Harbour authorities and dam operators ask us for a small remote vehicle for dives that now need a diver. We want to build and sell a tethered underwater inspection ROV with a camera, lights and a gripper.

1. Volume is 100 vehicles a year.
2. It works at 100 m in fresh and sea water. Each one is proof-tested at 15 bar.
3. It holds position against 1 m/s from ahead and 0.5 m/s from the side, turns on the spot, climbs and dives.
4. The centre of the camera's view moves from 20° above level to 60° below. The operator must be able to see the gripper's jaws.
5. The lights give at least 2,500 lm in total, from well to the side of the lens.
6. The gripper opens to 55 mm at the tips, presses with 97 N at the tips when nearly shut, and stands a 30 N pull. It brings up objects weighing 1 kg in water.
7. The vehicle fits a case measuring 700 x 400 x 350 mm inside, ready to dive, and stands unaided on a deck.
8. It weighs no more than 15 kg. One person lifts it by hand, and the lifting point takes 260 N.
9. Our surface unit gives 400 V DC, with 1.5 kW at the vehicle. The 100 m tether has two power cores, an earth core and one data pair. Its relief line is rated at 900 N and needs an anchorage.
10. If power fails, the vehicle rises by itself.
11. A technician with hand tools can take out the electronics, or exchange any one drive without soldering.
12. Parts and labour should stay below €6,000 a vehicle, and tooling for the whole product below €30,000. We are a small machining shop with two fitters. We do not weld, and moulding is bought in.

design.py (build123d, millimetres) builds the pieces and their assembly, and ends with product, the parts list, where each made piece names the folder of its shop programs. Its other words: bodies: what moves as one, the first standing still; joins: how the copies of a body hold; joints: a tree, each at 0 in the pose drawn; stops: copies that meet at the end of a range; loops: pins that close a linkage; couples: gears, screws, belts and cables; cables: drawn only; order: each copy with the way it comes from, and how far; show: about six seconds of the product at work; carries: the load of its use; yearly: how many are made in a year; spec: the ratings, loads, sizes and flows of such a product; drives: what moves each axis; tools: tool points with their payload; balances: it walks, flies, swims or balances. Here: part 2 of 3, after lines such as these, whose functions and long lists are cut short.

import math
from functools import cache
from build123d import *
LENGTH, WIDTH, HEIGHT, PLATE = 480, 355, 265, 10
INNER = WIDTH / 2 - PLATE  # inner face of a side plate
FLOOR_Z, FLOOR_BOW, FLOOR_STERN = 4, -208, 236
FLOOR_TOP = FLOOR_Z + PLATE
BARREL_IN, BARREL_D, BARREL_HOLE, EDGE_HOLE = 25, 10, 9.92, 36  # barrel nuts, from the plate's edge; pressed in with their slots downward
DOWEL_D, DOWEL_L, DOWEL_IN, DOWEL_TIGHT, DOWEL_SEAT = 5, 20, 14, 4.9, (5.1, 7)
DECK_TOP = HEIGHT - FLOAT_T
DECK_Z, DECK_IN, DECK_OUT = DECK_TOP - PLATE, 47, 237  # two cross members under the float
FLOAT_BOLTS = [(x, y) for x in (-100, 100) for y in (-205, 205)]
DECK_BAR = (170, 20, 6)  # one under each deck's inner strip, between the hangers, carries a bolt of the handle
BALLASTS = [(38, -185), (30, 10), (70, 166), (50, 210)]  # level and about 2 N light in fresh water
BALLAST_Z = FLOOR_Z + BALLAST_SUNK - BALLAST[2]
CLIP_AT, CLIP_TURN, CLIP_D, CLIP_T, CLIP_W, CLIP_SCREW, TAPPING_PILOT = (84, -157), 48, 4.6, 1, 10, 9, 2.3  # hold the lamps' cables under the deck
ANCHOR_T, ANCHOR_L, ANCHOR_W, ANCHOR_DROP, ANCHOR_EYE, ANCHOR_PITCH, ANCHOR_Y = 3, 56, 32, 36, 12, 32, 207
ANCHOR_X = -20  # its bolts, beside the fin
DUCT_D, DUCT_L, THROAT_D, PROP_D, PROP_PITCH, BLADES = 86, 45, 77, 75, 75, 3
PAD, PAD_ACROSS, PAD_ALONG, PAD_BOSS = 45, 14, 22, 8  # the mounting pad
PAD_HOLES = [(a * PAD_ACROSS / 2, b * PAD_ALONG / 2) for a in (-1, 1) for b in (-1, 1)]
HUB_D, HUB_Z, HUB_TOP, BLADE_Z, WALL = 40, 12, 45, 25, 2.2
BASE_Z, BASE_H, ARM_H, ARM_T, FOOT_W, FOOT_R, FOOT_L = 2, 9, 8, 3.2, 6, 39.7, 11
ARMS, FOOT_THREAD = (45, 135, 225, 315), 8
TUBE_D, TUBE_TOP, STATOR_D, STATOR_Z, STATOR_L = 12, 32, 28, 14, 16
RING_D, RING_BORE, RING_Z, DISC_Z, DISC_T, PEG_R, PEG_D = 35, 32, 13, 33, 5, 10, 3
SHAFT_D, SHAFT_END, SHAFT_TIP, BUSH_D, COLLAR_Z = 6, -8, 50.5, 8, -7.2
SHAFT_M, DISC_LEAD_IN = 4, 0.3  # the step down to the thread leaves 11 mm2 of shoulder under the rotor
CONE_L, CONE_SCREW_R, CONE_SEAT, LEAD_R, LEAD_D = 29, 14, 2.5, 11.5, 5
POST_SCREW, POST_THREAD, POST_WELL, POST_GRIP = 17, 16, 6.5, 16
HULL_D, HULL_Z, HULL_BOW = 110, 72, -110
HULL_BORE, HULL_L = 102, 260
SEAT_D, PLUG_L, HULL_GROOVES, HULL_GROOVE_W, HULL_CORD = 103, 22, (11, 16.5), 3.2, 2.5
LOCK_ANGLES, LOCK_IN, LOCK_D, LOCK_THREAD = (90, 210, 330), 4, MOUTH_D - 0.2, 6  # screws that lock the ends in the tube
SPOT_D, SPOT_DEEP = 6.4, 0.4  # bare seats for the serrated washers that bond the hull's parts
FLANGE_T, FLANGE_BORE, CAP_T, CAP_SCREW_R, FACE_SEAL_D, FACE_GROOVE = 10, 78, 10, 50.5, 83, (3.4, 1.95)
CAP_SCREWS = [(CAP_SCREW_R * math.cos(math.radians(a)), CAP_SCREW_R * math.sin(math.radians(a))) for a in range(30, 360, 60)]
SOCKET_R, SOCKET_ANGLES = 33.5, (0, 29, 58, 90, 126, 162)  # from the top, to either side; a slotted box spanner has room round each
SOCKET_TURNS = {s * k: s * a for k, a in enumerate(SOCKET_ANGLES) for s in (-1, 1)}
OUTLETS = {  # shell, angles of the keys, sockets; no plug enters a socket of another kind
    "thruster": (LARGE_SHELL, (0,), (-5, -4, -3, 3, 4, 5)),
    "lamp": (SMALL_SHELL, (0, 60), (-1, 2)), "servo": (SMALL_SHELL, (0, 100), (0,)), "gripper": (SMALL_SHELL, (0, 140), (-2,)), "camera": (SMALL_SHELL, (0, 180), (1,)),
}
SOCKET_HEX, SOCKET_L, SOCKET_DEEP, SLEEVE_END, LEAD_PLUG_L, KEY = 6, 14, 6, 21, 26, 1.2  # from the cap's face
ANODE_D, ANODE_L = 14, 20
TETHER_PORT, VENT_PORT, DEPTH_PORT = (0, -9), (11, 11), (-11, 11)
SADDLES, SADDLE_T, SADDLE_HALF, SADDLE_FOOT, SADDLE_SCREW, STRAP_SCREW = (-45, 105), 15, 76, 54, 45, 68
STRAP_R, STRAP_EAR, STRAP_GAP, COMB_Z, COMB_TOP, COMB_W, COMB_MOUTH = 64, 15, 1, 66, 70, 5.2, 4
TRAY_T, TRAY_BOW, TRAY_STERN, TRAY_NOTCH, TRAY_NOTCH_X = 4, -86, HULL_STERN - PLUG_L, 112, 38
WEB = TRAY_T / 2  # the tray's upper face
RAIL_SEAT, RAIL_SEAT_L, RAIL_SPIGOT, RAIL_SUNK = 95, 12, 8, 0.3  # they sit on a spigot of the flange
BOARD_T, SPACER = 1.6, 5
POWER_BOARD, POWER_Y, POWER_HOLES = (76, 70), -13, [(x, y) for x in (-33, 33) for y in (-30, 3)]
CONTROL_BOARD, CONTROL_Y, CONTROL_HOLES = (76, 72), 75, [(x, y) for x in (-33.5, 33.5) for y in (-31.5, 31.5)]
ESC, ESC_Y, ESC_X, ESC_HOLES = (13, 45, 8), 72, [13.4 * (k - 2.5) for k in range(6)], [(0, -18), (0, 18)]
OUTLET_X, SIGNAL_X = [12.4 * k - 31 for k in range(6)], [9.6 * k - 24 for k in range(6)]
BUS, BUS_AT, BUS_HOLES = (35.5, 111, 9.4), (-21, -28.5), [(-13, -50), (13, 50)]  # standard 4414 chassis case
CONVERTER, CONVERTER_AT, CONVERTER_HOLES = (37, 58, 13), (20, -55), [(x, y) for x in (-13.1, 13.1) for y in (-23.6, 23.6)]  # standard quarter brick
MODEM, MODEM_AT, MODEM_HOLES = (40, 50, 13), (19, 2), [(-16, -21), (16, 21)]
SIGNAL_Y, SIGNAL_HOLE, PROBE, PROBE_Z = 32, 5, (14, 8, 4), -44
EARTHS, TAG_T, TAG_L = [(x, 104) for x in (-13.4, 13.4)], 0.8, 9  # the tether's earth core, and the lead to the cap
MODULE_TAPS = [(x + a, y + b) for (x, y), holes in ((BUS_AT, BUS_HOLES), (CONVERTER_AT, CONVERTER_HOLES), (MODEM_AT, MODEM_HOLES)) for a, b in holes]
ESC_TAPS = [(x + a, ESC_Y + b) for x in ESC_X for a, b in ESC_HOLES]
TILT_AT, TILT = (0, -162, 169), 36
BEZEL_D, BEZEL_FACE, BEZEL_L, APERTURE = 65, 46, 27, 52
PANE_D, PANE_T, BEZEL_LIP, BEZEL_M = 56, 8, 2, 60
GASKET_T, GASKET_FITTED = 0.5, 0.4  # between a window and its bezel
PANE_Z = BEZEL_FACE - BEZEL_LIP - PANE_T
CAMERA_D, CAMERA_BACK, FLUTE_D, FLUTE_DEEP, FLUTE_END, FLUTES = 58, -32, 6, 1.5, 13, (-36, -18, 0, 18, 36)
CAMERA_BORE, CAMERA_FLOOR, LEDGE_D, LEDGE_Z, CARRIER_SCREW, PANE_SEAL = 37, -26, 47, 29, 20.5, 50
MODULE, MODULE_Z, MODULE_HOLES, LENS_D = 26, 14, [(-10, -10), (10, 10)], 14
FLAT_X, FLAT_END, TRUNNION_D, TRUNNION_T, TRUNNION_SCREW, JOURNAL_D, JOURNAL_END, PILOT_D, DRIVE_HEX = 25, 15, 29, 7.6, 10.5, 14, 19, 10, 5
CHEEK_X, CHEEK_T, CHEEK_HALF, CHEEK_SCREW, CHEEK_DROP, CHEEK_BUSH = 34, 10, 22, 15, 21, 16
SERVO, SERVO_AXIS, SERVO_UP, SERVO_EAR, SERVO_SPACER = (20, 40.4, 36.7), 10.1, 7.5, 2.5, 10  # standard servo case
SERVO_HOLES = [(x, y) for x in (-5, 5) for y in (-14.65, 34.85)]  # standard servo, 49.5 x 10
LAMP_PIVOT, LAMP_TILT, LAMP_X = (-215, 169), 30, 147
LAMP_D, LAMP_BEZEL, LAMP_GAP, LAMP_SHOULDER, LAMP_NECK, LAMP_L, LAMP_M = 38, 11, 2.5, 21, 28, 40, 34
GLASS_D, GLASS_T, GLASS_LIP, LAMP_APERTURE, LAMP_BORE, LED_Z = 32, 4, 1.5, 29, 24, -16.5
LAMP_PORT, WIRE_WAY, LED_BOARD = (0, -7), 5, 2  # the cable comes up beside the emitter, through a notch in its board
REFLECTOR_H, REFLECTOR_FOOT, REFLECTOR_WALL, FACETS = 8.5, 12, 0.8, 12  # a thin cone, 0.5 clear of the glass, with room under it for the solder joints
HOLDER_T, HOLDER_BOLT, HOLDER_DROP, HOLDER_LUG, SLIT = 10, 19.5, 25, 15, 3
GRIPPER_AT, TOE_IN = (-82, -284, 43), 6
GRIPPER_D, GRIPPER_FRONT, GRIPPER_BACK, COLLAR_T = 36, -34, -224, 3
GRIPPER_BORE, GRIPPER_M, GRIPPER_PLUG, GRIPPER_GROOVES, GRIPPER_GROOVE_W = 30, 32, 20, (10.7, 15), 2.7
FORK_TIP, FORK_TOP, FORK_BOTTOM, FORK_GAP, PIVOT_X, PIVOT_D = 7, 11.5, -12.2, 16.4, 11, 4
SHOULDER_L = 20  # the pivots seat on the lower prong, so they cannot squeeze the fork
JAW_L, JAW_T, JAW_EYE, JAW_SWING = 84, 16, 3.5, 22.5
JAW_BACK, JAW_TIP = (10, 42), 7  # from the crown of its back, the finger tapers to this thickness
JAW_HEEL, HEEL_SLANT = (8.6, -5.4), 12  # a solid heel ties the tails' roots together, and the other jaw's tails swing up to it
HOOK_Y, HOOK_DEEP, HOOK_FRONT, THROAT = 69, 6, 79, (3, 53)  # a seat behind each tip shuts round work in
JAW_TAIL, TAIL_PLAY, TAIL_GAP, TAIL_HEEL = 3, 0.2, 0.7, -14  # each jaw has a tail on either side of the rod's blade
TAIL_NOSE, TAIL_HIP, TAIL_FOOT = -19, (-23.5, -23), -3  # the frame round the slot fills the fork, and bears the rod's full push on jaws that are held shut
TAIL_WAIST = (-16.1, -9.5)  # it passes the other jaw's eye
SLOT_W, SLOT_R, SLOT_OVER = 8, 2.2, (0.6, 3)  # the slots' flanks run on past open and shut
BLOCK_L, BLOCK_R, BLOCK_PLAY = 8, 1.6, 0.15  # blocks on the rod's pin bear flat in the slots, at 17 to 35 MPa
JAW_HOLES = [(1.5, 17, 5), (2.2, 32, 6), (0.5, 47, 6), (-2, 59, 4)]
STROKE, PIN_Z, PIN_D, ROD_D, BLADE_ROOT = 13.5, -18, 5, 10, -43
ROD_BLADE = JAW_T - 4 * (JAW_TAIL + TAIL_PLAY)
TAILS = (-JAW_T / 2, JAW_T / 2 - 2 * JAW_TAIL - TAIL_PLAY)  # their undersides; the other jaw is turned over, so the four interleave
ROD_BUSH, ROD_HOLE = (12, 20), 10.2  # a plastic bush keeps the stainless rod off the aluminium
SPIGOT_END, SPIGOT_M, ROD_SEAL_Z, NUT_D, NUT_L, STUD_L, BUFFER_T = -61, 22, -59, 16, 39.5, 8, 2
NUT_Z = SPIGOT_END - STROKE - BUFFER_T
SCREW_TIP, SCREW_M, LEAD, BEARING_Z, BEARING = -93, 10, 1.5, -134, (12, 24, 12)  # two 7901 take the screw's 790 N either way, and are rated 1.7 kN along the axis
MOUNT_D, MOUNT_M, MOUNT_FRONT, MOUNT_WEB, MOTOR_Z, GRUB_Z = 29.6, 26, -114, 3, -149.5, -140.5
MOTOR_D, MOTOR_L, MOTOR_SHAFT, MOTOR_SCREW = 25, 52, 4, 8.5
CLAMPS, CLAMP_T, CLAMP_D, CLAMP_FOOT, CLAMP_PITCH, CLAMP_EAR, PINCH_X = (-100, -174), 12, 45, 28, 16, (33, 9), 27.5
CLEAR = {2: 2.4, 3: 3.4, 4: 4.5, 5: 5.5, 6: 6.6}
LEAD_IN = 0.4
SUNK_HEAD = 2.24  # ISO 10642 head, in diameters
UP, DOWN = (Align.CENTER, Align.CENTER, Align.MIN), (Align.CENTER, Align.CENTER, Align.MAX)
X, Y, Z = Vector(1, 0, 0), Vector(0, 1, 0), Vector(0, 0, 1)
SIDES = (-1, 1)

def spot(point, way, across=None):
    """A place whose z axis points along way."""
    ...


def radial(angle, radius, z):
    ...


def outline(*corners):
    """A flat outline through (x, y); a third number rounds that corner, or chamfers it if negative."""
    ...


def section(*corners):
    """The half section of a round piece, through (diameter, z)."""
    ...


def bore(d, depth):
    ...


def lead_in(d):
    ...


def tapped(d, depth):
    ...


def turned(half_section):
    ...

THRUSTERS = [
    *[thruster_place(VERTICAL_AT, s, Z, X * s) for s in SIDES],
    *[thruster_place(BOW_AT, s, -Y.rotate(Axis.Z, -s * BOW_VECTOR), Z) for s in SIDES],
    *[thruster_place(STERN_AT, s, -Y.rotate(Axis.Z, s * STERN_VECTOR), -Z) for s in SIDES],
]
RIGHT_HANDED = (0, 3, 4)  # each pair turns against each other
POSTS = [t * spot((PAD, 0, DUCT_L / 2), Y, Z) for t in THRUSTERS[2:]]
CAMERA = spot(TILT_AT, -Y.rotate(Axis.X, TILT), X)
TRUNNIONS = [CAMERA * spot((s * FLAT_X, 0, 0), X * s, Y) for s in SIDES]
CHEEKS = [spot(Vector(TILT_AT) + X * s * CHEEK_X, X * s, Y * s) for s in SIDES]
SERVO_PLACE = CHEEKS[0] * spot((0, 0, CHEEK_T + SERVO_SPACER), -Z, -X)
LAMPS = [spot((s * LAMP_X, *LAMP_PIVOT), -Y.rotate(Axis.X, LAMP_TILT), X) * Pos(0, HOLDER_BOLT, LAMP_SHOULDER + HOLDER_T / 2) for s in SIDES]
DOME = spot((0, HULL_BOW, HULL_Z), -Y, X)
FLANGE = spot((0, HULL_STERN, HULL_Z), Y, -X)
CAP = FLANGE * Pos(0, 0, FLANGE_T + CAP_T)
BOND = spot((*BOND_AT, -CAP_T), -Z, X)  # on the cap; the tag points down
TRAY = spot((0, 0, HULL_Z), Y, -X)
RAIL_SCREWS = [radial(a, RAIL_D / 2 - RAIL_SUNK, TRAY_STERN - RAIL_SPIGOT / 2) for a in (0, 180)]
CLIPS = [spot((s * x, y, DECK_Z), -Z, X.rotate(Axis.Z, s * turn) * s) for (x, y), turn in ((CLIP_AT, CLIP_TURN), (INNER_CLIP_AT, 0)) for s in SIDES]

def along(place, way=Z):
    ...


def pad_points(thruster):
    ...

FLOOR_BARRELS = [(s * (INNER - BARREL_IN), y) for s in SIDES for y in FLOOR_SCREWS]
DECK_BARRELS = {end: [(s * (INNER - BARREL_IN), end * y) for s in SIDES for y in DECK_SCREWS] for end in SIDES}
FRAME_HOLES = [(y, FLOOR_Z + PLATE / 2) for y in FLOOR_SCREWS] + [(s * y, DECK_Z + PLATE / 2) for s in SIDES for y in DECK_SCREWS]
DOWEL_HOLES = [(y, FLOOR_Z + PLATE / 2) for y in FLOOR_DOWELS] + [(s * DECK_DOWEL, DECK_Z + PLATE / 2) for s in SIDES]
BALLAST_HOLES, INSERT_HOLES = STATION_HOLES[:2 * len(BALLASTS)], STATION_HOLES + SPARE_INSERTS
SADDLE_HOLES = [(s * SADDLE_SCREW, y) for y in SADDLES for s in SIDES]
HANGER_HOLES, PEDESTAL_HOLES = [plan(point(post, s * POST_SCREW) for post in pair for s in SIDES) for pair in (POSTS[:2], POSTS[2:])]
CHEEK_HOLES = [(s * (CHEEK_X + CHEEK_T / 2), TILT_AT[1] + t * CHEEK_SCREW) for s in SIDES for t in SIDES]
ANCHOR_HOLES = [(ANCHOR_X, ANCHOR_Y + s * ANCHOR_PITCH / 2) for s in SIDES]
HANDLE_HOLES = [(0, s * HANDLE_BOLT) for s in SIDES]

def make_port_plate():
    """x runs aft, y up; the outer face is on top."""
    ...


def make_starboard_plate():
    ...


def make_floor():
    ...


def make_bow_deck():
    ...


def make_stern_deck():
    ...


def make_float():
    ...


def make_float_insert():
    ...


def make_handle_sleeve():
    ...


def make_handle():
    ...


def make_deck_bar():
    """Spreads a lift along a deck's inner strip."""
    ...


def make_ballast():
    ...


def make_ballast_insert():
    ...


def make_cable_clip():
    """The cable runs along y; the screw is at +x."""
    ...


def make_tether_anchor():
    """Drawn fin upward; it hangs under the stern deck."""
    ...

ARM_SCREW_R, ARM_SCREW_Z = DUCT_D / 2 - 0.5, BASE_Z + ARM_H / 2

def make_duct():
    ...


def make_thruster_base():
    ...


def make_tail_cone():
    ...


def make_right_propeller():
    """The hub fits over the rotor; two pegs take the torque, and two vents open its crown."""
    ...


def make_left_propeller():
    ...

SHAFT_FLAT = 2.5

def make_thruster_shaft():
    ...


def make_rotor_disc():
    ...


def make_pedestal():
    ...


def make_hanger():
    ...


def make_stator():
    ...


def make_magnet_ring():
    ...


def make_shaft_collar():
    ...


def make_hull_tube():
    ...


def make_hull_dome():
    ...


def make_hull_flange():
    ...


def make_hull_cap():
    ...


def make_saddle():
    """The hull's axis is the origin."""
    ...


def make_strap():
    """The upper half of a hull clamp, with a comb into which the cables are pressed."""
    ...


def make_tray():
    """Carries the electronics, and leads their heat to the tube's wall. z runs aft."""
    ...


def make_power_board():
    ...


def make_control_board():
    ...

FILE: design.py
def module(size, holes=()):
    """A potted electronic unit."""
    with BuildPart() as unit:
        with BuildSketch():
            RectangleRounded(*size[:2], 1.5)
        extrude(amount=size[2])
        chamfer(unit.edges().group_by(Axis.Z)[-1], 0.5)
        for x, y in holes:
            with Locations((x, y, size[2])):
                bore(CLEAR[3], size[2])
    return unit.part


def fitting(m, thread, flats, nut, d, long, hole=0.0):
    """A screw-in fitting with its seal under the hexagon: gland, plug, sensor or connector."""
    with BuildPart() as unit:
        revolve(section((hole, -thread), (m, -thread, -0.5), (m, nut), (d, nut), (d, long, 1.5), (hole, long)), Axis.Z)
        with BuildSketch():
            RegularPolygon(flats / 2, 6, major_radius=False)
            Circle(m / 2 - 1, mode=Mode.SUBTRACT)
        extrude(amount=nut)
    return unit.part


def make_tether_socket():
    with BuildPart() as connector:
        add(fitting(12, 12, 17, 8, 15.5, 32))
        with Locations((0, 0, 32)):
            with PolarLocations(4.6, 5):
                bore(2, 14)
    return connector.part


def make_vent_plug():
    with BuildPart() as vent:
        add(fitting(10, CAP_T, 14, SOCKET_HEX, 12, SOCKET_L))
        with BuildSketch(Plane.XY.offset(SOCKET_L)):
            RegularPolygon(5 / 2, 6, major_radius=False)  # a straight key works it from astern
        extrude(amount=-4, mode=Mode.SUBTRACT)
    return vent.part


def keyed_core(kind, play):
    shell, keys, _ = OUTLETS[kind]
    with BuildSketch() as core:
        Circle(shell[-1] / 2 - play)
        with Locations(*[Rot(Z=a) * Pos(0, shell[-1] / 2) for a in keys]):
            Rectangle(KEY + 2 * play, KEY + 2 * play, mode=Mode.SUBTRACT)
    return Pos(Z=SOCKET_L) * core.sketch


def socket(kind):
    port, flats, m = OUTLETS[kind][0][:3]
    with BuildPart() as connector:
        add(fitting(port, CAP_T, flats, SOCKET_HEX, m, SOCKET_L))
        extrude(keyed_core(kind, 0), -SOCKET_DEEP, mode=Mode.SUBTRACT)
    return connector.part


def plug(kind):
    """Moulded on its cable; its sleeve screws over the socket, and has a hexagon for a slotted box spanner."""
    (m, flats), mouth, neck = OUTLETS[kind][0][2:4], SOCKET_HEX + 1, SOCKET_L + 1
    with BuildPart() as connector:
        revolve(section((m, mouth), (m + 2.5, mouth, -0.5), (m + 2.5, neck), (m - 1, neck), (m - 1, SLEEVE_END), (m - 4, LEAD_PLUG_L, 0.5), (0, LEAD_PLUG_L), (0, SOCKET_L), (m, SOCKET_L)), Axis.Z)
        with BuildSketch(Plane.XY.offset(neck)):
            RegularPolygon(flats / 2, 6, major_radius=False)
        extrude(amount=SLEEVE_END - neck)
        extrude(keyed_core(kind, 0.1), 0.5 - SOCKET_DEEP)
    return connector.part


def outlets(kind):
    return [CAP * Rot(Z=SOCKET_TURNS[k]) * Pos(0, SOCKET_R) for k in OUTLETS[kind][2]]


def make_anode():
    return turned(section((0, -7), (4, -7, -0.5), (4, 0), (ANODE_D, 0), (ANODE_D, ANODE_L, 2), (0, ANODE_L)))


def make_earth_tag():
    with BuildPart() as tag:
        with BuildSketch():
            Circle(3)
            Rectangle(3.4, TAG_L, align=(Align.CENTER, Align.MIN))
            Circle(3.2 / 2, mode=Mode.SUBTRACT)
        extrude(amount=TAG_T)
    return tag.part


# ================================================================ camera
def camera_housing_section():
    land, thread = PANE_D + 0.8, BEZEL_FACE - BEZEL_L + 1
    return section((0, CAMERA_BACK), (CAMERA_D, CAMERA_BACK, -1), (CAMERA_D, thread), (BEZEL_M, thread + 1), (BEZEL_M, thread + 11, -0.7), (land, thread + 11), (land, PANE_Z - 1.5, -0.3), (PANE_SEAL, PANE_Z - 1.5), (PANE_SEAL, PANE_Z),
                   (LEDGE_D, PANE_Z), (LEDGE_D, LEDGE_Z), (CAMERA_BORE, LEDGE_Z), (CAMERA_BORE, CAMERA_FLOOR), (0, CAMERA_FLOOR))


FLUTE_R = CAMERA_D / 2 + FLUTE_D / 2 - FLUTE_DEEP
SEAL_RECESS, SLEEVE = (13.8, 1.15), (4.5, 7, 20)  # the trunnion's O-ring; the sleeve that lines the cable's way


def make_camera_housing():
    with BuildPart() as housing:
        revolve(camera_housing_section(), Axis.Z)
        with Locations(*[(s * (FLAT_X + 5), 0, FLAT_END) for s in SIDES]):
            Box(10, CAMERA_D, CAMERA_D, align=DOWN, mode=Mode.SUBTRACT)
        flute = turned(section((0, CAMERA_BACK), (FLUTE_D, CAMERA_BACK), (FLUTE_D, FLUTE_END + FLUTE_D / 2, FLUTE_D / 2 - 0.01), (0, FLUTE_END + FLUTE_D / 2)))
        with Locations(*[X.rotate(Axis.Z, 90 * s + a) * FLUTE_R for s in SIDES for a in FLUTES]):
            add(flute, mode=Mode.SUBTRACT)
        with Locations(*[spot((s * FLAT_X, 0, 0), X * s, Y) for s in SIDES]):
            bore(PILOT_D, 3.5)
            lead_in(PILOT_D)
            with GridLocations(2 * TRUNNION_SCREW, 0, 2, 1):
                tapped(3, 5.5)
        with Locations(spot((FLAT_X, 0, 0), X)):  # the cable's side
            bore(*SEAL_RECESS)
            bore(SLEEVE[1], 10)
        with Locations(*[(s * CARRIER_SCREW, 0, LEDGE_Z) for s in SIDES]):
            tapped(2, 4)
    return housing.part


def camera_bezel_section():
    back, lip = BEZEL_FACE - BEZEL_L, BEZEL_FACE - BEZEL_LIP + GASKET_FITTED
    return section((BEZEL_D, back, -0.5), (BEZEL_D, BEZEL_FACE, -1), (APERTURE, BEZEL_FACE, -0.5), (APERTURE, lip), (PANE_D + 1, lip), (PANE_D + 1, back + 15), (BEZEL_M + 0.3, back + 15), (BEZEL_M + 0.3, back + 13), (BEZEL_M, back + 13), (BEZEL_M, back))


def make_camera_bezel():
    return turned(camera_bezel_section())


def pane_section():
    return section((0, PANE_Z), (PANE_D, PANE_Z, -0.4), (PANE_D, PANE_Z + PANE_T, -0.4), (0, PANE_Z + PANE_T))


def make_camera_window():
    return turned(pane_section())


def make_camera_carrier():
    """Holds the camera module, and masks the window round the lens."""
    with BuildPart() as carrier:
        revolve(section((LENS_D + 1, LEDGE_Z), (LEDGE_D - 0.6, LEDGE_Z), (LEDGE_D - 0.6, LEDGE_Z + 3), (LENS_D + 1, LEDGE_Z + 3)), Axis.Z)
        with Locations(*[(x, y, MODULE_Z + BOARD_T) for x, y in MODULE_HOLES]):
            Cylinder(2.6, LEDGE_Z - MODULE_Z, align=UP)
            Cylinder(0.85, LEDGE_Z, align=UP, mode=Mode.SUBTRACT)
        with Locations(*[(s * CARRIER_SCREW, 0, LEDGE_Z + 3) for s in SIDES]):
            bore(CLEAR[2], 3)
    return carrier.part


def make_camera_module():
    with BuildPart() as camera:
        with BuildSketch(Plane.XY.offset(MODULE_Z)):
            RectangleRounded(MODULE, MODULE, 3)
            with Locations(*MODULE_HOLES):
                Circle(1.2, mode=Mode.SUBTRACT)
        extrude(amount=BOARD_T)
        revolve(section((0, MODULE_Z), (LENS_D + 2, MODULE_Z), (LENS_D + 2, MODULE_Z + 9), (LENS_D, MODULE_Z + 9), (LENS_D, PANE_Z - 1.5, -0.5), (LENS_D - 4, PANE_Z - 1.5), (LENS_D - 6, PANE_Z - 2.5), (0, PANE_Z - 2.5)), Axis.Z)
        with Locations((0, 0, MODULE_Z)):
            Box(14, 14, MODULE_Z + 4, align=DOWN)  # encoder and socket
    return camera.part


def trunnion_section(hole):
    journal, pilot = JOURNAL_D - 0.1, PILOT_D - 0.04
    return section((hole[0][0], -3), (pilot, -3, -0.4), (pilot, 0), (TRUNNION_D, 0, -0.4), (TRUNNION_D, TRUNNION_T, -0.4), (journal, TRUNNION_T), (journal, JOURNAL_END, -0.3), *reversed(hole))


DRIVE_BORE = [(DRIVE_HEX, JOURNAL_END, -2 * LEAD_IN)]
CABLE_BORE = [(SLEEVE[1], JOURNAL_END - 8), (8, JOURNAL_END - 8), (8, JOURNAL_END, -0.2)]  # M8 x 1 for the gland, whose O-ring and hexagon lie on a face 13.3 across
TRUNNION_SEAT = 3.5


def trunnion(hole):
    with BuildPart() as pin:
        revolve(trunnion_section(hole), Axis.Z)
        with Locations(*[(s * TRUNNION_SCREW, 0, TRUNNION_T) for s in SIDES]):
            bore(6, TRUNNION_T - TRUNNION_SEAT)
            bore(CLEAR[3], TRUNNION_T)
    return pin.part


def make_cable_trunnion():
    return trunnion(CABLE_BORE)


def make_drive_trunnion():
    with BuildPart() as pin:
        add(trunnion(DRIVE_BORE))
        with BuildSketch():
            RegularPolygon(DRIVE_HEX / 2 + 0.02, 6, major_radius=False)
        extrude(amount=JOURNAL_END, both=True, mode=Mode.SUBTRACT)
    return pin.part


def make_cheek():
    top, half = DECK_Z - TILT_AT[2], 13
    with BuildPart() as cheek:
        with BuildSketch():
            add(outline((-half, -CHEEK_DROP, 7), (half, -CHEEK_DROP, 7), (half, 8, 20), (CHEEK_HALF, top - 20, 20), (CHEEK_HALF, top), (-CHEEK_HALF, top), (-CHEEK_HALF, top - 20, 20), (-half, 8, 20)))
            Circle(CHEEK_BUSH / 2, mode=Mode.SUBTRACT)
            with Locations(*SERVO_HOLES):
                Circle(3 / 2, mode=Mode.SUBTRACT)  # M3
        extrude(amount=CHEEK_T)
        with Locations(spot((0, 0, 0), -Z)):
            lead_in(CHEEK_BUSH)
        with Locations(*[spot((s * CHEEK_SCREW, top, CHEEK_T / 2), Y) for s in SIDES]):
            tapped(4, 12)
    return cheek.part


def make_servo_case():
    """z = 0 is the upper face of its ears."""
    middle = SERVO[1] / 2 - SERVO_AXIS
    with BuildPart() as case:
        with BuildSketch(Plane.XY.offset(SERVO_UP)):
            with Locations((0, middle)):
                RectangleRounded(*SERVO[:2], 2)
        extrude(amount=-SERVO[2])
        with BuildSketch():
            with Locations((0, middle)):
                RectangleRounded(SERVO[0], 56, 2)
            with Locations(*SERVO_HOLES):
                Circle(CLEAR[3] / 2, mode=Mode.SUBTRACT)
        extrude(amount=-SERVO_EAR)
        with Locations((0, 0, SERVO_UP)):
            Cylinder(6.5, 1.6, align=UP)  # holds the shaft seal
        with Locations((0, 0, SERVO_UP + 1.6)):
            bore(6.1, 5)
    return case.part


def make_servo_output():
    with BuildPart() as output:
        with Locations((0, 0, SERVO_UP + 2)):
            Cylinder(3, 5.3, align=DOWN)
        with BuildSketch(Plane.XY.offset(SERVO_UP + 2)):
            RegularPolygon(DRIVE_HEX / 2, 6, major_radius=False, rotation=90 + TILT)
        extrude(amount=8)
    return output.part


# ================================================================ lamp
GLASS_Z, GLASS_SEAL = -GLASS_LIP - GLASS_T, (27, 1.5)  # the O-ring's rebate


def lamp_body_section():
    rebate, gap = GLASS_Z - GLASS_SEAL[1], -LAMP_BEZEL - LAMP_GAP
    return section((0, -LAMP_L), (LAMP_NECK, -LAMP_L, -1), (LAMP_NECK, -LAMP_SHOULDER), (LAMP_D, -LAMP_SHOULDER, -1), (LAMP_D, gap, -0.3), (LAMP_M - 2, gap), (LAMP_M - 2, -LAMP_BEZEL), (LAMP_M, -LAMP_BEZEL), (LAMP_M, rebate, -0.6),
                   (GLASS_SEAL[0], rebate), (GLASS_SEAL[0], GLASS_Z), (LAMP_BORE, GLASS_Z), (LAMP_BORE, LED_Z), (0, LED_Z))


LAMP_GLAND, GLAND_THREAD = spot((*LAMP_PORT, -LAMP_L), -Z, X), 8


def make_lamp_body():
    """Solid under the emitter; the cable's way runs straight from the gland to the notch in the LED's board."""
    with BuildPart() as body:
        revolve(lamp_body_section(), Axis.Z)
        with Locations(LAMP_GLAND):
            bore(8, GLAND_THREAD)  # M8 x 1
            lead_in(8)
            bore(7, GLAND_THREAD + 3)
            bore(WIRE_WAY, LAMP_L + LED_Z)
    return body.part


def lamp_bezel_section():
    lip = GASKET_FITTED - GLASS_LIP
    return section((LAMP_D, -LAMP_BEZEL, -0.3), (LAMP_D, 0, -0.8), (LAMP_APERTURE, 0, -0.5), (LAMP_APERTURE, lip), (GLASS_D + 0.6, lip), (GLASS_D + 0.6, -4), (LAMP_M + 0.3, -4), (LAMP_M + 0.3, -6), (LAMP_M, -6), (LAMP_M, -LAMP_BEZEL))


def make_lamp_bezel():
    return turned(lamp_bezel_section())


def make_lamp_holder():
    """One screw through the side plate shuts the slit and sets the tilt."""
    side, r = INNER - LAMP_X, LAMP_D / 2
    with BuildPart() as holder:
        with BuildSketch():
            add(outline((-HOLDER_LUG, -HOLDER_DROP, 2), (side, -HOLDER_DROP, 1), (side, r, r - 0.5), (-r, r, r - 0.5), (-r, -8, 12), (-HOLDER_LUG, -15, 4)))
            Circle(LAMP_NECK / 2, mode=Mode.SUBTRACT)
            Rectangle(SLIT, HOLDER_DROP, align=(Align.CENTER, Align.MAX), mode=Mode.SUBTRACT)
        extrude(amount=HOLDER_T / 2, both=True)
        with Locations(spot((side, -HOLDER_BOLT, 0), X)):
            bore(CLEAR[5], side)
            bore(5, side + r)  # M5
    return holder.part


def make_led_module():
    face = LED_Z + LED_BOARD
    with BuildPart() as led:
        revolve(section((0, LED_Z), (LAMP_BORE - 0.4, LED_Z), (LAMP_BORE - 0.4, face), (9, face), (9, face + 1, 0.5), (0, face + 1)), Axis.Z)
        with BuildSketch(Plane.XY.offset(LED_Z)):
            with Locations((0, LAMP_PORT[1] - WIRE_WAY / 2)):
                SlotCenterToCenter(WIRE_WAY, WIRE_WAY + 0.2, 90)
        extrude(amount=LED_BOARD, mode=Mode.SUBTRACT)
        with Locations(*[(s * WIRE_WAY, LAMP_PORT[1] - 1, face) for s in SIDES]):
            Box(2.5, 2.5, 0.3, align=UP)  # the pads for plus and minus
    return led.part


def make_reflector():
    foot = LED_Z + LED_BOARD
    with BuildPart() as reflector:
        for wall, mode in ((0, Mode.ADD), (REFLECTOR_WALL, Mode.SUBTRACT)):
            for d, z in ((REFLECTOR_FOOT, foot), (LAMP_BORE - 0.2, foot + REFLECTOR_H)):
                with BuildSketch(Plane.XY.offset(z)):
                    RegularPolygon(d / 2 - wall, FACETS)
            loft(ruled=True, mode=mode)
    return reflector.part


def make_lamp_glass():
    return turned(section((0, GLASS_Z), (GLASS_D, GLASS_Z, -0.3), (GLASS_D, -GLASS_LIP, -0.3), (0, -GLASS_LIP)))


# ================================================================ gripper
def gripper_plug(face, way):
    """Thread and two O-ring grooves, from a collar's face into the tube."""
    d, root = GRIPPER_BORE - 0.1, GRIPPER_BORE - 3.2
    grooves = [corner for z in GRIPPER_GROOVES for corner in ((d, z), (root, z), (root, z + GRIPPER_GROOVE_W), (d, z + GRIPPER_GROOVE_W))]
    corners = [(GRIPPER_M - 1.6, 0), (GRIPPER_M - 1.6, 1.6), (GRIPPER_M, 1.6), (GRIPPER_M, 6.6, -0.6), (d, 6.6), *grooves, (d, GRIPPER_PLUG, -0.6)]
    return [(c[0], face + way * c[1], *c[2:]) for c in corners]


def gripper_tube_section():
    mouth = [(GRIPPER_M, 0), (GRIPPER_M, 7), (GRIPPER_M + 0.3, 7), (GRIPPER_M + 0.3, 8.7), (GRIPPER_BORE + 0.8, 8.7), (GRIPPER_BORE, 9.8)]
    return section((GRIPPER_D, GRIPPER_BACK, -0.3), (GRIPPER_D, GRIPPER_FRONT, -0.3), *[(d, GRIPPER_FRONT - z) for d, z in mouth], *[(d, GRIPPER_BACK + z) for d, z in reversed(mouth)])


def make_gripper_tube():
    return turned(gripper_tube_section())


def gripper_cap_section():
    """Hollow, for the motor's terminals; the gland goes right through its wall."""
    back = GRIPPER_BACK - COLLAR_T
    return section((8, back, -LEAD_IN), (GRIPPER_D, back, -1), (GRIPPER_D, GRIPPER_BACK), *gripper_plug(GRIPPER_BACK, 1), (CAP_ROOM, GRIPPER_BACK + GRIPPER_PLUG, -0.4), (CAP_ROOM, back + CAP_WALL), (8, back + CAP_WALL))


SPANNER_R, SPANNER_HOLE, CAP_ROOM, CAP_WALL = 11, (3, 3), 22, 6


def make_gripper_cap():
    with BuildPart() as cap:
        revolve(gripper_cap_section(), Axis.Z)
        with Locations(*[spot((s * SPANNER_R, 0, GRIPPER_BACK - COLLAR_T), -Z) for s in SIDES]):
            bore(*SPANNER_HOLE)  # for a pin spanner
    return cap.part


FORK_FLOOR, PLUG_END, ROD_GROOVE = GRIPPER_FRONT + COLLAR_T, GRIPPER_FRONT - GRIPPER_PLUG, (14.1, 3.3)


def jaw_mount_section():
    hole, (groove, wide), (seat, long) = ROD_HOLE, ROD_GROOVE, ROD_BUSH
    return section((seat + 1, FORK_TIP), (GRIPPER_D, FORK_TIP, 3), (GRIPPER_D, GRIPPER_FRONT), *gripper_plug(GRIPPER_FRONT, -1), (SPIGOT_M - 1.6, PLUG_END), (SPIGOT_M - 1.6, PLUG_END - 1.6), (SPIGOT_M, PLUG_END - 1.6), (SPIGOT_M, SPIGOT_END, -0.6),
                   (hole, SPIGOT_END), (hole, ROD_SEAL_Z), (groove, ROD_SEAL_Z), (groove, ROD_SEAL_Z + wide), (hole, ROD_SEAL_Z + wide), (hole, FORK_FLOOR - long - 1), (seat - 0.2, FORK_FLOOR - long - 1),
                   (seat - 0.2, FORK_FLOOR - long), (seat, FORK_FLOOR - long), (seat, FORK_FLOOR - 0.3), (seat + 1, FORK_FLOOR))


def make_jaw_mount():
    with BuildPart() as mount:
        revolve(jaw_mount_section(), Axis.Z)
        with BuildSketch(Plane.XY.offset(FORK_FLOOR)):
            Rectangle(2 * GRIPPER_D, 2 * GRIPPER_D)
            with Locations((0, (FORK_TOP + FORK_BOTTOM) / 2)):
                Rectangle(2 * GRIPPER_D, FORK_TOP - FORK_BOTTOM, mode=Mode.SUBTRACT)
            Rectangle(2 * GRIPPER_D, FORK_GAP)
        extrude(amount=FORK_TIP - FORK_FLOOR, mode=Mode.SUBTRACT)
        with Locations(*[spot((s * PIVOT_X, FORK_TOP, 0), Y) for s in SIDES]):
            bore(PIVOT_D, FORK_TOP)
            bore(3, FORK_TOP - FORK_BOTTOM)  # M3
    return mount.part


SLOT_SHUT, SLOT_OPEN = Vector(-PIVOT_X, PIN_Z), Vector(-PIVOT_X, PIN_Z + STROKE).rotate(Axis.Z, JAW_SWING)
SLOT_WAY, SLOT_RUN = (SLOT_OPEN - SLOT_SHUT).normalized(), (SLOT_OPEN - SLOT_SHUT).length
SLOT = spot(SLOT_SHUT, Z, SLOT_WAY)  # x runs along the slot, from the pin of the shut jaw


def finger_outline():
    face = -PIVOT_X  # where the two jaws meet
    with BuildSketch() as finger:
        add(outline(tuple((-Y * JAW_EYE).rotate(Axis.Z, -HEEL_SLANT))[:2], (*JAW_HEEL, 3), (*JAW_BACK, 60), (face + 3, JAW_L, 1.5), (face, JAW_L, 0.8), (face, HOOK_FRONT), (face + HOOK_DEEP, HOOK_Y, 2), (face + THROAT[0], THROAT[1], 3), (-4.5, 39, 14), (-JAW_EYE, 0)))
        Circle(JAW_EYE)
    return finger.sketch


def on_back(y):
    """A point on the straight of the finger's back."""
    (x0, y0), (x1, y1) = JAW_HEEL, JAW_BACK
    return x0 + (x1 - x0) * (y - y0) / (y1 - y0), y


def tail_outline():
    reach, end = BLOCK_L / 2 - BLOCK_R + SLOT_R, FORK_FLOOR + TAIL_GAP
    back, front = -reach - SLOT_OVER[1], SLOT_RUN + reach + SLOT_OVER[0]
    with BuildSketch() as tail:
        add(outline((0, 0), (-JAW_EYE, FORK_TIP + 3), (-JAW_EYE, FORK_TIP, 2), (TAIL_NOSE, FORK_TIP, 6), (*TAIL_WAIST, 6.5), (*TAIL_HIP, 5), (TAIL_HIP[0], end, 5), (TAIL_FOOT, end, 4), (*on_back(TAIL_HEEL), 8), on_back(0)))
        with Locations(SLOT * Pos((back + front) / 2, 0)):
            RectangleRounded(front - back, SLOT_W, SLOT_R, mode=Mode.SUBTRACT)
    return tail.sketch


def make_jaw():
    """The pivot is the origin, y forward, x outboard. The rod's pin works the slanted slots of the two tails."""
    with BuildPart() as jaw:
        extrude(finger_outline(), JAW_T / 2, both=True)
        for z in TAILS:
            extrude(Pos(Z=z) * tail_outline(), JAW_TAIL)
        for s in SIDES:
            extrude(Plane.YZ * outline((JAW_BACK[1], s * JAW_T / 2), (JAW_L, s * JAW_TIP / 2), (JAW_L, s * JAW_T / 2)), JAW_L, both=True, mode=Mode.SUBTRACT)
        for x, y, d in [(0, 0, PIVOT_D + 0.1), *JAW_HOLES]:
            with Locations((x, y, JAW_T / 2)):
                bore(d, JAW_T)
    return jaw.part


def make_slide_block():
    with BuildPart() as block:
        with BuildSketch():
            RectangleRounded(BLOCK_L, SLOT_W - BLOCK_PLAY, BLOCK_R)
            Circle((PIN_D + 0.1) / 2, mode=Mode.SUBTRACT)
        extrude(amount=JAW_TAIL)
    return block.part


def push_rod_section():
    d, tip = ROD_D - 0.02, PIN_Z + ROD_D / 2
    return section((0, NUT_Z - STUD_L), (6, NUT_Z - STUD_L, -0.6), (6, NUT_Z - 1.6), (4.5, NUT_Z - 1.6), (4.5, NUT_Z), (d, NUT_Z, -0.6), (d, tip, -1.5), (0, tip))


def make_push_rod():
    with BuildPart() as rod:
        revolve(push_rod_section(), Axis.Z)
        with Locations(*[(0, s * (ROD_BLADE + ROD_D) / 2, BLADE_ROOT) for s in SIDES]):
            Box(2 * ROD_D, ROD_D, JAW_L, align=UP, mode=Mode.SUBTRACT)
        with Locations(spot((0, ROD_D / 2, PIN_Z), Y)):
            bore(PIN_D - 0.03, ROD_D)
    return rod.part


NUT_THREAD, NUT_SCREW_Z = 26.5, NUT_Z - 4.5


def nut_section():
    back, room = NUT_Z - NUT_L, NUT_Z - STUD_L - 2.5
    return section((SCREW_M, back, -LEAD_IN), (NUT_D, back, -0.5), (NUT_D, NUT_Z, -0.5), (6, NUT_Z, -LEAD_IN), (6, room), (SCREW_M - LEAD, room), (SCREW_M - LEAD, back + NUT_THREAD), (SCREW_M, back + NUT_THREAD))


def make_lead_nut():
    with BuildPart() as lead_nut:
        revolve(nut_section(), Axis.Z)
        with Locations(radial(90, NUT_D / 2, NUT_SCREW_Z)):
            bore(3, NUT_D / 2)  # M3 set screw, which locks it on the rod
    return lead_nut.part


BEARING_FRONT, HUB_END = BEARING_Z + BEARING[2], MOTOR_Z + MOUNT_WEB + 0.5


def lead_screw_section():
    seat, clip = BEARING[0] + 0.01, BEARING_FRONT + 1.1  # k6; groove for DIN 471 12 x 1
    return section((0, SCREW_TIP), (SCREW_M, SCREW_TIP, -1), (SCREW_M, clip + 3.9), (7.7, clip + 3.9), (7.7, clip + 1.5), (seat - 0.1, clip + 1.5, -0.4), (seat - 0.1, clip), (11.5, clip), (11.5, BEARING_FRONT), (seat, BEARING_FRONT), (seat, BEARING_Z),
                   (15, BEARING_Z), (15, BEARING_Z - 2, -0.3), (10.5, BEARING_Z - 2), (10.5, HUB_END, -0.4), (MOTOR_SHAFT + 0.03, HUB_END, -LEAD_IN), (MOTOR_SHAFT + 0.03, HUB_END + 9.5), (MOTOR_SHAFT - 0.2, HUB_END + 9.5), (MOTOR_SHAFT - 0.2, HUB_END + 10.5), (0, HUB_END + 10.5))


def make_lead_screw():
    with BuildPart() as screw:
        revolve(lead_screw_section(), Axis.Z)
        with Locations(radial(90, 6, GRUB_Z)):
            bore(3, 6)  # M3 set screw, on the motor shaft's flat
    return screw.part


def spacer_section():
    d, hole = 27, 20.5
    return section((SPIGOT_M, PLUG_END), (d, PLUG_END, -0.4), (d, MOUNT_FRONT + 1, -0.3), (MOUNT_M - 1.6, MOUNT_FRONT + 1), (MOUNT_M - 1.6, MOUNT_FRONT - 0.8), (MOUNT_M, MOUNT_FRONT - 0.8), (MOUNT_M, BEARING_FRONT + 1.5, -0.6), (BEARING[1] - 0.4, BEARING_FRONT + 1.5),
                   (BEARING[1] - 0.4, BEARING_FRONT), (hole, BEARING_FRONT), (hole, SPIGOT_END - 2.5), (SPIGOT_M + 0.3, SPIGOT_END - 2.5), (SPIGOT_M + 0.3, SPIGOT_END - 0.5), (SPIGOT_M, SPIGOT_END - 0.5))


def make_gripper_spacer():
    return turned(spacer_section())


def motor_mount_section():
    room, web = 22.7, MOTOR_Z + MOUNT_WEB
    return section((7.1, MOTOR_Z), (MOUNT_D, MOTOR_Z, -0.8), (MOUNT_D, MOUNT_FRONT, -0.3), (MOUNT_M, MOUNT_FRONT), (MOUNT_M, BEARING_FRONT + 1.8), (MOUNT_M + 0.3, BEARING_FRONT + 1.8), (MOUNT_M + 0.3, BEARING_FRONT), (BEARING[1], BEARING_FRONT, -0.3),
                   (BEARING[1], BEARING_Z), (room, BEARING_Z), (room, web), (7.1, web))


def make_motor_mount():
    with BuildPart() as mount:
        revolve(motor_mount_section(), Axis.Z)
        with Locations(*[spot((s * MOTOR_SCREW, 0, MOTOR_Z), -Z) for s in SIDES]):
            bore(CLEAR[3], MOUNT_WEB)
        with Locations(radial(90, MOUNT_D / 2, GRUB_Z)):
            bore(5, 5)  # lets the key reach the set screw
    return mount.part

def make_gripper_clamp():
    foot, (reach, half) = FLOOR_TOP - GRIPPER_AT[2], CLAMP_EAR
    with BuildPart() as clamp:
        with BuildSketch() as flat:
            Circle(CLAMP_D / 2)
            Rectangle(CLAMP_FOOT, -foot, align=(Align.CENTER, Align.MAX))
            Rectangle(reach, 2 * half, align=(Align.MIN, Align.CENTER))
            fillet([v for v in flat.vertices() if abs(math.hypot(v.X, v.Y) - CLAMP_D / 2) < 0.01 and v.Y], 2)
            Circle(GRIPPER_D / 2, mode=Mode.SUBTRACT)
            Rectangle(reach, SLIT, align=(Align.MIN, Align.CENTER), mode=Mode.SUBTRACT)
        extrude(amount=CLAMP_T / 2, both=True)
        with Locations(*[spot(Z * s * CLAMP_T / 2, Z * s) for s in SIDES]):
            lead_in(GRIPPER_D)
        with Locations(*[spot((s * CLAMP_PITCH / 2, foot, 0), -Y) for s in SIDES]):
            tapped(5, 7)
        with Locations(spot((PINCH_X, half, 0), Y)):
            bore(CLEAR[4], half)
            bore(4, 2 * half)  # M4
    return clamp.part


def make_gearmotor():
    with BuildPart() as motor:
        revolve(section((MOTOR_SHAFT + 0.1, 2.5), (7, 2.5), (7, 0), (MOTOR_D, 0, -0.4), (MOTOR_D, -21), (MOTOR_D - 0.6, -21), (MOTOR_D - 0.6, -MOTOR_L, 1), (0, -MOTOR_L), (0, -3), (MOTOR_SHAFT + 0.1, -3)), Axis.Z)
        with GridLocations(2 * MOTOR_SCREW, 0, 2, 1):
            bore(3, 6)
    return motor.part


def make_gearmotor_shaft():
    with BuildPart() as shaft:
        revolve(section((0, -2.9), (MOTOR_SHAFT, -2.9), (MOTOR_SHAFT, 12, -0.3), (0, 12)), Axis.Z)
        with Locations((0, 2.5, 4)):
            Box(MOTOR_SHAFT, 2, 8, align=UP, mode=Mode.SUBTRACT)
    return shaft.part


# ================================================================ standard parts
def screw(d, key, deep, *profile):
    with BuildPart() as piece:
        revolve(section(*profile), Axis.Z)
        with BuildSketch(Plane.XY.offset(profile[-1][1])):
            RegularPolygon(key / 2, 6, major_radius=False)
        extrude(amount=-deep, mode=Mode.SUBTRACT)
    return piece.part


def shank(d, long):
    return (0, -long), (d, -long, -0.12 * d)


def cap_screw(d, long):
    head, key = {2: (3.8, 1.5), 3: (5.5, 2.5), 4: (7, 3), 5: (8.5, 4), 6: (10, 5)}[d]
    return screw(d, key, 0.55 * d, *shank(d, long), (d, 0), (head, 0), (head, d, -0.08 * d), (0, d))


def button_screw(d, long):
    head, key = {3: (5.7, 2), 5: (9.5, 3)}[d]
    return screw(d, key, 0.33 * d, *shank(d, long), (d, 0), (head, 0), (head, 0.08 * d), (0.76 * head, 0.42 * d, 0.4 * d), (0.45 * head, 0.55 * d), (0, 0.55 * d))


def sunk_screw(d, long):
    return screw(d, {3: 2, 4: 2.5, 5: 3, 6: 4}[d], 0.44 * d, *shank(d, long), (d, (1 - SUNK_HEAD) * d / 2), (SUNK_HEAD * d, 0), (0, 0))


def set_screw(d, long):
    return screw(d, d / 2, 0.5 * d, *shank(d, long), (d, 0), (0, 0))


def tapping_screw(d, long):
    return screw(d, 0.7 * d, 0.45 * d, (0, -long), (0.2 * d, -long), (d, 0.8 * d - long), (d, 0), (1.9 * d, 0), (1.9 * d, 0.83 * d, 0.35 * d), (0, 0.83 * d))


def dowel(d, long):
    return turned(section((0, 0), (d, 0, -0.5), (d, long, -0.5), (0, long)))


def make_jaw_screw():
    return screw(PIVOT_D, 2, 1.5, *shank(3, SHOULDER_L + 4), (3, -SHOULDER_L), (PIVOT_D, -SHOULDER_L), (PIVOT_D, 0), (6, 0), (6, 3, -0.3), (0, 3))


def nut(flats, high, *profile):
    with BuildPart() as piece:
        with BuildSketch():
            RegularPolygon(flats / 2, 6, major_radius=False)
            Circle(profile[0][0] / 2, mode=Mode.SUBTRACT)
        extrude(amount=high)
        revolve(section(*profile), Axis.Z)
    return piece.part


def ring(hole, d, high):
    return turned(section((hole, 0), (d, 0), (d, high), (hole, high)))


def o_ring(hole, cord):
    with BuildPart() as seal:
        Torus((hole + cord) / 2, cord / 2)
    return seal.part


def flanged_bush(hole, d, long, flange):
    return turned(section((hole, 1), (flange, 1), (flange, 0), (d, 0), (d, 1 - long, -0.3), (hole, 1 - long)))


def grommet(d, hole):
    rim, lip = d + 2.6, 1.2
    return turned(section((hole, lip, 0.5), (rim, lip, 0.8), (rim, 0), (d, 0), (d, -TRAY_T), (rim, -TRAY_T), (rim, -TRAY_T - lip, 0.8), (hole, -TRAY_T - lip, 0.5)))


def make_barrel_nut():
    with BuildPart() as barrel:
        revolve(section((0, -PLATE / 2), (BARREL_D, -PLATE / 2, -0.5), (BARREL_D, PLATE / 2, -0.5), (0, PLATE / 2)), Axis.Z)
        Cylinder(5 / 2, 2 * BARREL_D, rotation=(0, 90, 0), mode=Mode.SUBTRACT)
        with Locations((0, 0, PLATE / 2)):
            Box(2 * BARREL_D, 1.5, 3, mode=Mode.SUBTRACT)
    return barrel.part


def make_circlip():
    with BuildPart() as clip:
        with BuildSketch():
            Circle(7.5)
            with Locations((0, -6)):
                RectangleRounded(9, 5, 1)
            Circle(11.5 / 2, mode=Mode.SUBTRACT)
            Rectangle(3.3, 10, align=(Align.CENTER, Align.MAX), mode=Mode.SUBTRACT)
        extrude(amount=1)
    return clip.part


def copies(piece, places):
    return [place * piece for place in places]


def each(units, *places):
    """The same places in each of several units."""
    return [unit * place for unit in units for place in places]


def upright(holes, z, way=Z):
    return [spot((x, y, z), way, X) for x, y in holes]


if __name__ == "__main__":
    hull_ends = (DOME, FLANGE)
    plate_faces = [(s * WIDTH / 2, X * s) for s in SIDES]
    top, under = HULL_Z + WEB, HULL_Z - WEB
    power_board, control_board = spot((0, POWER_Y, under - SPACER), -Z, -X), Pos(0, CONTROL_Y, top + SPACER)
    lock_screws, cap_screws = each(hull_ends, *[radial(a, HULL_D / 2, -LOCK_IN) for a in LOCK_ANGLES]), each([CAP], *[Pos(x, y) for x, y in CAP_SCREWS])
    earths = [*[spot((x, y, under), -Z, -X) for x, y in EARTHS], CAP * BOND]
    small_gland, lock_nut = fitting(8, 6, 11, 4, 9, 12, 4.5), nut(10, 5.2, (6, 5.2), (9.4, 5.2), (8, 7), (6, 7))
    assembly = Compound(children=[
        Pos(0, 0, FLOOR_Z) * make_floor(),  # Floor-1
        spot((-INNER, 0, 0), -X, -Y) * make_starboard_plate(),  # Starboard plate-1
        spot((INNER, 0, 0), X, Y) * make_port_plate(),  # Port plate-1
        Pos(0, 0, DECK_Z) * make_bow_deck(),  # Bow deck-1
        Pos(0, 0, DECK_Z) * make_stern_deck(),  # Stern deck-1
        *copies(make_barrel_nut(), upright(FLOOR_BARRELS, FLOOR_Z + PLATE / 2, -Z) + upright(DECK_BARRELS[-1] + DECK_BARRELS[1], DECK_Z + PLATE / 2, -Z)),  # Barrel nut
        *copies(dowel(DOWEL_D, DOWEL_L), [spot((s * (INNER - DOWEL_IN), y, z), X * s) for y, z in DOWEL_HOLES for s in SIDES]),  # Frame dowel
        *copies(sunk_screw(5, 40), [spot((x, y, z), way) for x, way in plate_faces for y, z in FRAME_HOLES]),  # Frame screw
        Pos(0, 0, DECK_TOP) * make_float(),  # Float-1
        *copies(make_float_insert(), upright(FLOAT_BOLTS, DECK_TOP)),  # Float insert
        *copies(cap_screw(6, 30), upright(FLOAT_BOLTS, DECK_Z - 1.6, -Z)),  # Float bolt
        *copies(make_handle_sleeve(), upright(HANDLE_HOLES, DECK_TOP)),  # Handle sleeve
        spot((0, 0, HEIGHT), X, Y) * make_handle(),  # Handle-1
        *copies(make_deck_bar(), upright(HANDLE_HOLES, DECK_Z - DECK_BAR[2])),  # Deck bar
        *copies(cap_screw(6, 60), upright(HANDLE_HOLES, DECK_Z - DECK_BAR[2], -Z)),  # Handle bolt
        *copies(ring(6.4, 12, 1.6), upright(FLOAT_BOLTS, DECK_Z, -Z)),  # Washer
        *copies(lock_nut, upright(ANCHOR_HOLES, DECK_Z - ANCHOR_T, -Z)),  # Lock nut
        Pos(2 * ANCHOR_X, ANCHOR_Y, DECK_Z - ANCHOR_T) * Rot(0, 180, 0) * make_tether_anchor(),  # Tether anchor-1
        *copies(sunk_screw(6, 20), upright(ANCHOR_HOLES, DECK_TOP)),  # Anchor bolt
        *copies(make_ballast(), upright(BALLASTS, BALLAST_Z)),  # Ballast
        *copies(make_ballast_insert(), upright(INSERT_HOLES, FLOOR_TOP)),  # Ballast insert
        *copies(sunk_screw(5, 14), upright(BALLAST_HOLES, BALLAST_Z, -Z)),  # Ballast screw
        *copies(make_cable_clip(), CLIPS),  # Cable clip
        *copies(tapping_screw(2.9, 9.5), each(CLIPS, Pos(CLIP_SCREW, 0, 2 * CLIP_T))),  # Clip screw

        *copies(make_duct(), THRUSTERS),  # Duct
        *copies(ring(3, 4, -4), each(THRUSTERS, *[spot((PAD, a, DUCT_L / 2 + b), X) for a, b in PAD_HOLES])),  # Pad insert
        *copies(make_thruster_base(), each(THRUSTERS, Pos(Z=BASE_Z))),  # Thruster base
        *copies(sunk_screw(3, 10), each(THRUSTERS, *[radial(a, ARM_SCREW_R, ARM_SCREW_Z) for a in ARMS])),  # Arm screw
        *copies(flanged_bush(SHAFT_D, BUSH_D, 6, 12), each(THRUSTERS, spot((0, 0, BASE_Z), -Z), Pos(Z=TUBE_TOP))),  # Shaft bush
        *copies(make_stator(), each(THRUSTERS, Pos(Z=STATOR_Z))),  # Stator
        *copies(make_magnet_ring(), each(THRUSTERS, Pos(Z=RING_Z))),  # Magnet ring
        *copies(make_rotor_disc(), THRUSTERS),  # Rotor disc
        *copies(make_thruster_shaft(), THRUSTERS),  # Thruster shaft
        *copies(make_shaft_collar(), each(THRUSTERS, Pos(Z=COLLAR_Z))),  # Shaft collar
        *copies(set_screw(4, 4), each(THRUSTERS, radial(90, SHAFT_FLAT + 4, COLLAR_Z + 4))),  # Collar screw
        *copies(make_tail_cone(), each(THRUSTERS, Pos(Z=BASE_Z))),  # Tail cone
        *copies(tapping_screw(2.2, 9.5), each(THRUSTERS, *[spot((0, s * CONE_SCREW_R, BASE_Z - CONE_SEAT), -Z) for s in SIDES])),  # Cone screw
        *copies(make_right_propeller(), [t for k, t in enumerate(THRUSTERS) if k in RIGHT_HANDED]),  # Right propeller
        *copies(make_left_propeller(), [t for k, t in enumerate(THRUSTERS) if k not in RIGHT_HANDED]),  # Left propeller
        *copies(nut(7, 3.5, (SHAFT_M, 3.5), (6.6, 3.5), (6.6, 9.6, 3.2), (0, 9.6), (0, 6.5), (SHAFT_M, 6.5)), each(THRUSTERS, Pos(Z=HUB_TOP))),  # Propeller nut
        *copies(sunk_screw(3, 14), [spot(p + along(t, X) * PLATE, along(t, X)) for t in THRUSTERS[:2] for p in pad_points(t)]),  # Pad screw
        *copies(make_hanger(), POSTS[:2]),  # Hanger
        *copies(make_pedestal(), POSTS[2:]),  # Pedestal
        *copies(cap_screw(3, 20), each(POSTS, *[spot((b, POST_GRIP, a), Y) for a, b in PAD_HOLES])),  # Post screw
        *copies(sunk_screw(5, 25), upright(HANGER_HOLES, DECK_TOP)),  # Hanger screw
        *copies(sunk_screw(5, 25), upright(PEDESTAL_HOLES, FLOOR_Z, -Z)),  # Pedestal screw

        *copies(make_saddle(), [spot((0, y, HULL_Z), -Y, X) for y in SADDLES]),  # Saddle
        *copies(sunk_screw(5, 25), upright(SADDLE_HOLES, FLOOR_Z, -Z)),  # Saddle screw
        *copies(make_strap(), [spot((0, y, HULL_Z), -Y, X) for y in SADDLES]),  # Strap
        *copies(cap_screw(5, 30), upright([(s * STRAP_SCREW, y) for y in SADDLES for s in SIDES], HULL_Z + STRAP_GAP / 2 + STRAP_EAR)),  # Strap screw
        FLANGE * Pos(Z=-HULL_L) * make_hull_tube(),  # Hull tube-1
        DOME * make_hull_dome(),  # Hull dome-1
        FLANGE * make_hull_flange(),  # Hull flange-1
        *copies(o_ring(SEAT_D - 1.6 * HULL_CORD, HULL_CORD), each(hull_ends, *[Pos(Z=-z - HULL_GROOVE_W / 2) for z in HULL_GROOVES])),  # Hull seal
        *copies(button_screw(3, 8), lock_screws),  # Lock screw
        *copies(ring(3.2, 6, SPOT_DEEP), each([*lock_screws, *cap_screws, CAP * BOND], Pos(Z=-SPOT_DEEP))),  # Serrated washer
        FLANGE * Pos(Z=FLANGE_T - FACE_GROOVE[1] / 2) * o_ring(FACE_SEAL_D, 2.5),  # Cap seal-1
        CAP * make_hull_cap(),  # Hull cap-1
        *copies(cap_screw(3, 16), cap_screws),  # Cap screw
        *copies(socket("thruster"), outlets("thruster")),  # Hull socket
        *copies(plug("thruster"), outlets("thruster")),  # Lead plug
        *copies(socket("lamp"), outlets("lamp")),  # Lamp socket
        *copies(plug("lamp"), outlets("lamp")),  # Lamp plug
        *copies(socket("servo"), outlets("servo")),  # Servo socket
        *copies(plug("servo"), outlets("servo")),  # Servo plug
        *copies(socket("gripper"), outlets("gripper")),  # Gripper socket
        *copies(plug("gripper"), outlets("gripper")),  # Gripper plug
        *copies(socket("camera"), outlets("camera")),  # Camera socket
        *copies(plug("camera"), outlets("camera")),  # Camera plug
        CAP * Pos(*TETHER_PORT) * make_tether_socket(),  # Tether socket-1
        CAP * Pos(*VENT_PORT) * make_vent_plug(),  # Vent plug-1
        CAP * Pos(*DEPTH_PORT) * fitting(10, 14, 14, 6, 9, 9),  # Depth sensor-1
        CAP * radial(180, HULL_D / 2, -CAP_T / 2) * make_anode(),  # Anode-1

        TRAY * make_tray(),  # Tray-1
        *copies(grommet(SIGNAL_HOLE, 3), upright([(x, SIGNAL_Y) for x in SIGNAL_X], top)),  # Small grommet
        *copies(sunk_screw(3, 8), each([TRAY], *RAIL_SCREWS)),  # Tray screw
        *copies(make_earth_tag(), earths),  # Earth tag
        *copies(button_screw(3, 6), each(earths, Pos(Z=TAG_T))),  # Earth screw
        spot((0, TRAY_STERN - RAIL_SPIGOT, HULL_Z + PROBE_Z), -Y, X) * module(PROBE),  # Leak probe-1
        power_board * make_power_board(),  # Power board-1
        control_board * make_control_board(),  # Control board-1
        *copies(ring(3.2, 6, SPACER), [b * Pos(x, y, -SPACER) for b, holes in ((power_board, POWER_HOLES), (control_board, CONTROL_HOLES)) for x, y in holes]),  # Board spacer
        *copies(button_screw(3, 10), [b * Pos(x, y, BOARD_T) for b, holes in ((power_board, POWER_HOLES), (control_board, CONTROL_HOLES)) for x, y in holes]),  # Board screw
        *copies(module(ESC, ESC_HOLES), upright([(x, ESC_Y) for x in ESC_X], under, -Z)),  # Speed controller
        *copies(button_screw(3, 12), upright(ESC_TAPS, under - ESC[2], -Z)),  # Controller screw
        Pos(*BUS_AT, top) * module(BUS, BUS_HOLES),  # Bus converter-1
        Pos(*CONVERTER_AT, top) * module(CONVERTER, CONVERTER_HOLES),  # Converter-1
        Pos(*MODEM_AT, top) * module(MODEM, MODEM_HOLES),  # Modem-1
        *copies(button_screw(3, 16), upright(MODULE_TAPS[:2], top + BUS[2]) + upright(MODULE_TAPS[2:], top + CONVERTER[2])),  # Module screw

        CAMERA * make_camera_housing(),  # Camera housing-1
        CAMERA * make_camera_bezel(),  # Camera bezel-1
        CAMERA * make_camera_window(),  # Camera window-1
        CAMERA * Pos(Z=PANE_Z - 0.75) * o_ring(PANE_SEAL, 2),  # Window seal-1
        CAMERA * Pos(Z=PANE_Z + PANE_T) * ring(APERTURE, PANE_D, GASKET_T),  # Window gasket-1
        CAMERA * make_camera_carrier(),  # Camera carrier-1
        CAMERA * make_camera_module(),  # Camera module-1
        *copies(tapping_screw(2.2, 6.5), each([CAMERA], *upright(MODULE_HOLES, MODULE_Z, -Z))),  # Camera screw
        *copies(cap_screw(2, 6), each([CAMERA], *[Pos(s * CARRIER_SCREW, 0, LEDGE_Z + 3) for s in SIDES])),  # Carrier screw
        TRUNNIONS[0] * make_drive_trunnion(),  # Drive trunnion-1
        TRUNNIONS[1] * make_cable_trunnion(),  # Cable trunnion-1
        TRUNNIONS[1] * Pos(Z=-SEAL_RECESS[1] / 2) * o_ring(PILOT_D, 1.5),  # Trunnion seal-1
        TRUNNIONS[1] * Pos(Z=JOURNAL_END - 6 - SLEEVE[2]) * ring(*SLEEVE),  # Cable sleeve-1
        *copies(cap_screw(3, 8), each(TRUNNIONS, *[Pos(s * TRUNNION_SCREW, 0, TRUNNION_SEAT) for s in SIDES])),  # Trunnion screw
        *copies(make_cheek(), CHEEKS),  # Cheek
        *copies(flanged_bush(JOURNAL_D, CHEEK_BUSH, 8, 22), each(CHEEKS, spot((0, 0, 0), -Z))),  # Tilt bush
        *copies(sunk_screw(4, 20), upright(CHEEK_HOLES, DECK_TOP)),  # Cheek screw
        SERVO_PLACE * make_servo_case(),  # Tilt servo-1
        SERVO_PLACE * make_servo_output(),  # Tilt servo output-1
        *copies(ring(3.2, 6, SERVO_SPACER), each([SERVO_PLACE], *upright(SERVO_HOLES, 0))),  # Servo spacer
        *copies(cap_screw(3, 20), each([SERVO_PLACE], *upright(SERVO_HOLES, -SERVO_EAR, -Z))),  # Servo screw

        *copies(make_lamp_body(), LAMPS),  # Lamp body
        *copies(make_lamp_bezel(), LAMPS),  # Lamp bezel
        *copies(make_lamp_glass(), LAMPS),  # Lamp glass
        *copies(make_reflector(), LAMPS),  # Reflector
        *copies(make_led_module(), LAMPS),  # LED module
        *copies(o_ring(GLASS_SEAL[0], 2), each(LAMPS, Pos(Z=GLASS_Z - GLASS_SEAL[1] / 2))),  # Glass seal
        *copies(ring(LAMP_APERTURE, GLASS_D, GASKET_T), each(LAMPS, Pos(Z=-GLASS_LIP))),  # Glass gasket
        *copies(o_ring(LAMP_M - 2, 3), each(LAMPS, Pos(Z=-LAMP_BEZEL - LAMP_GAP / 2))),  # Bezel seal
        *copies(make_lamp_holder(), [lamp * spot((0, 0, -LAMP_SHOULDER - HOLDER_T / 2), Z * s, X * s) for lamp, s in zip(LAMPS, SIDES)]),  # Lamp holder
        *copies(sunk_screw(5, 45), [spot((x, *LAMP_PIVOT), way) for x, way in plate_faces]),  # Lamp screw
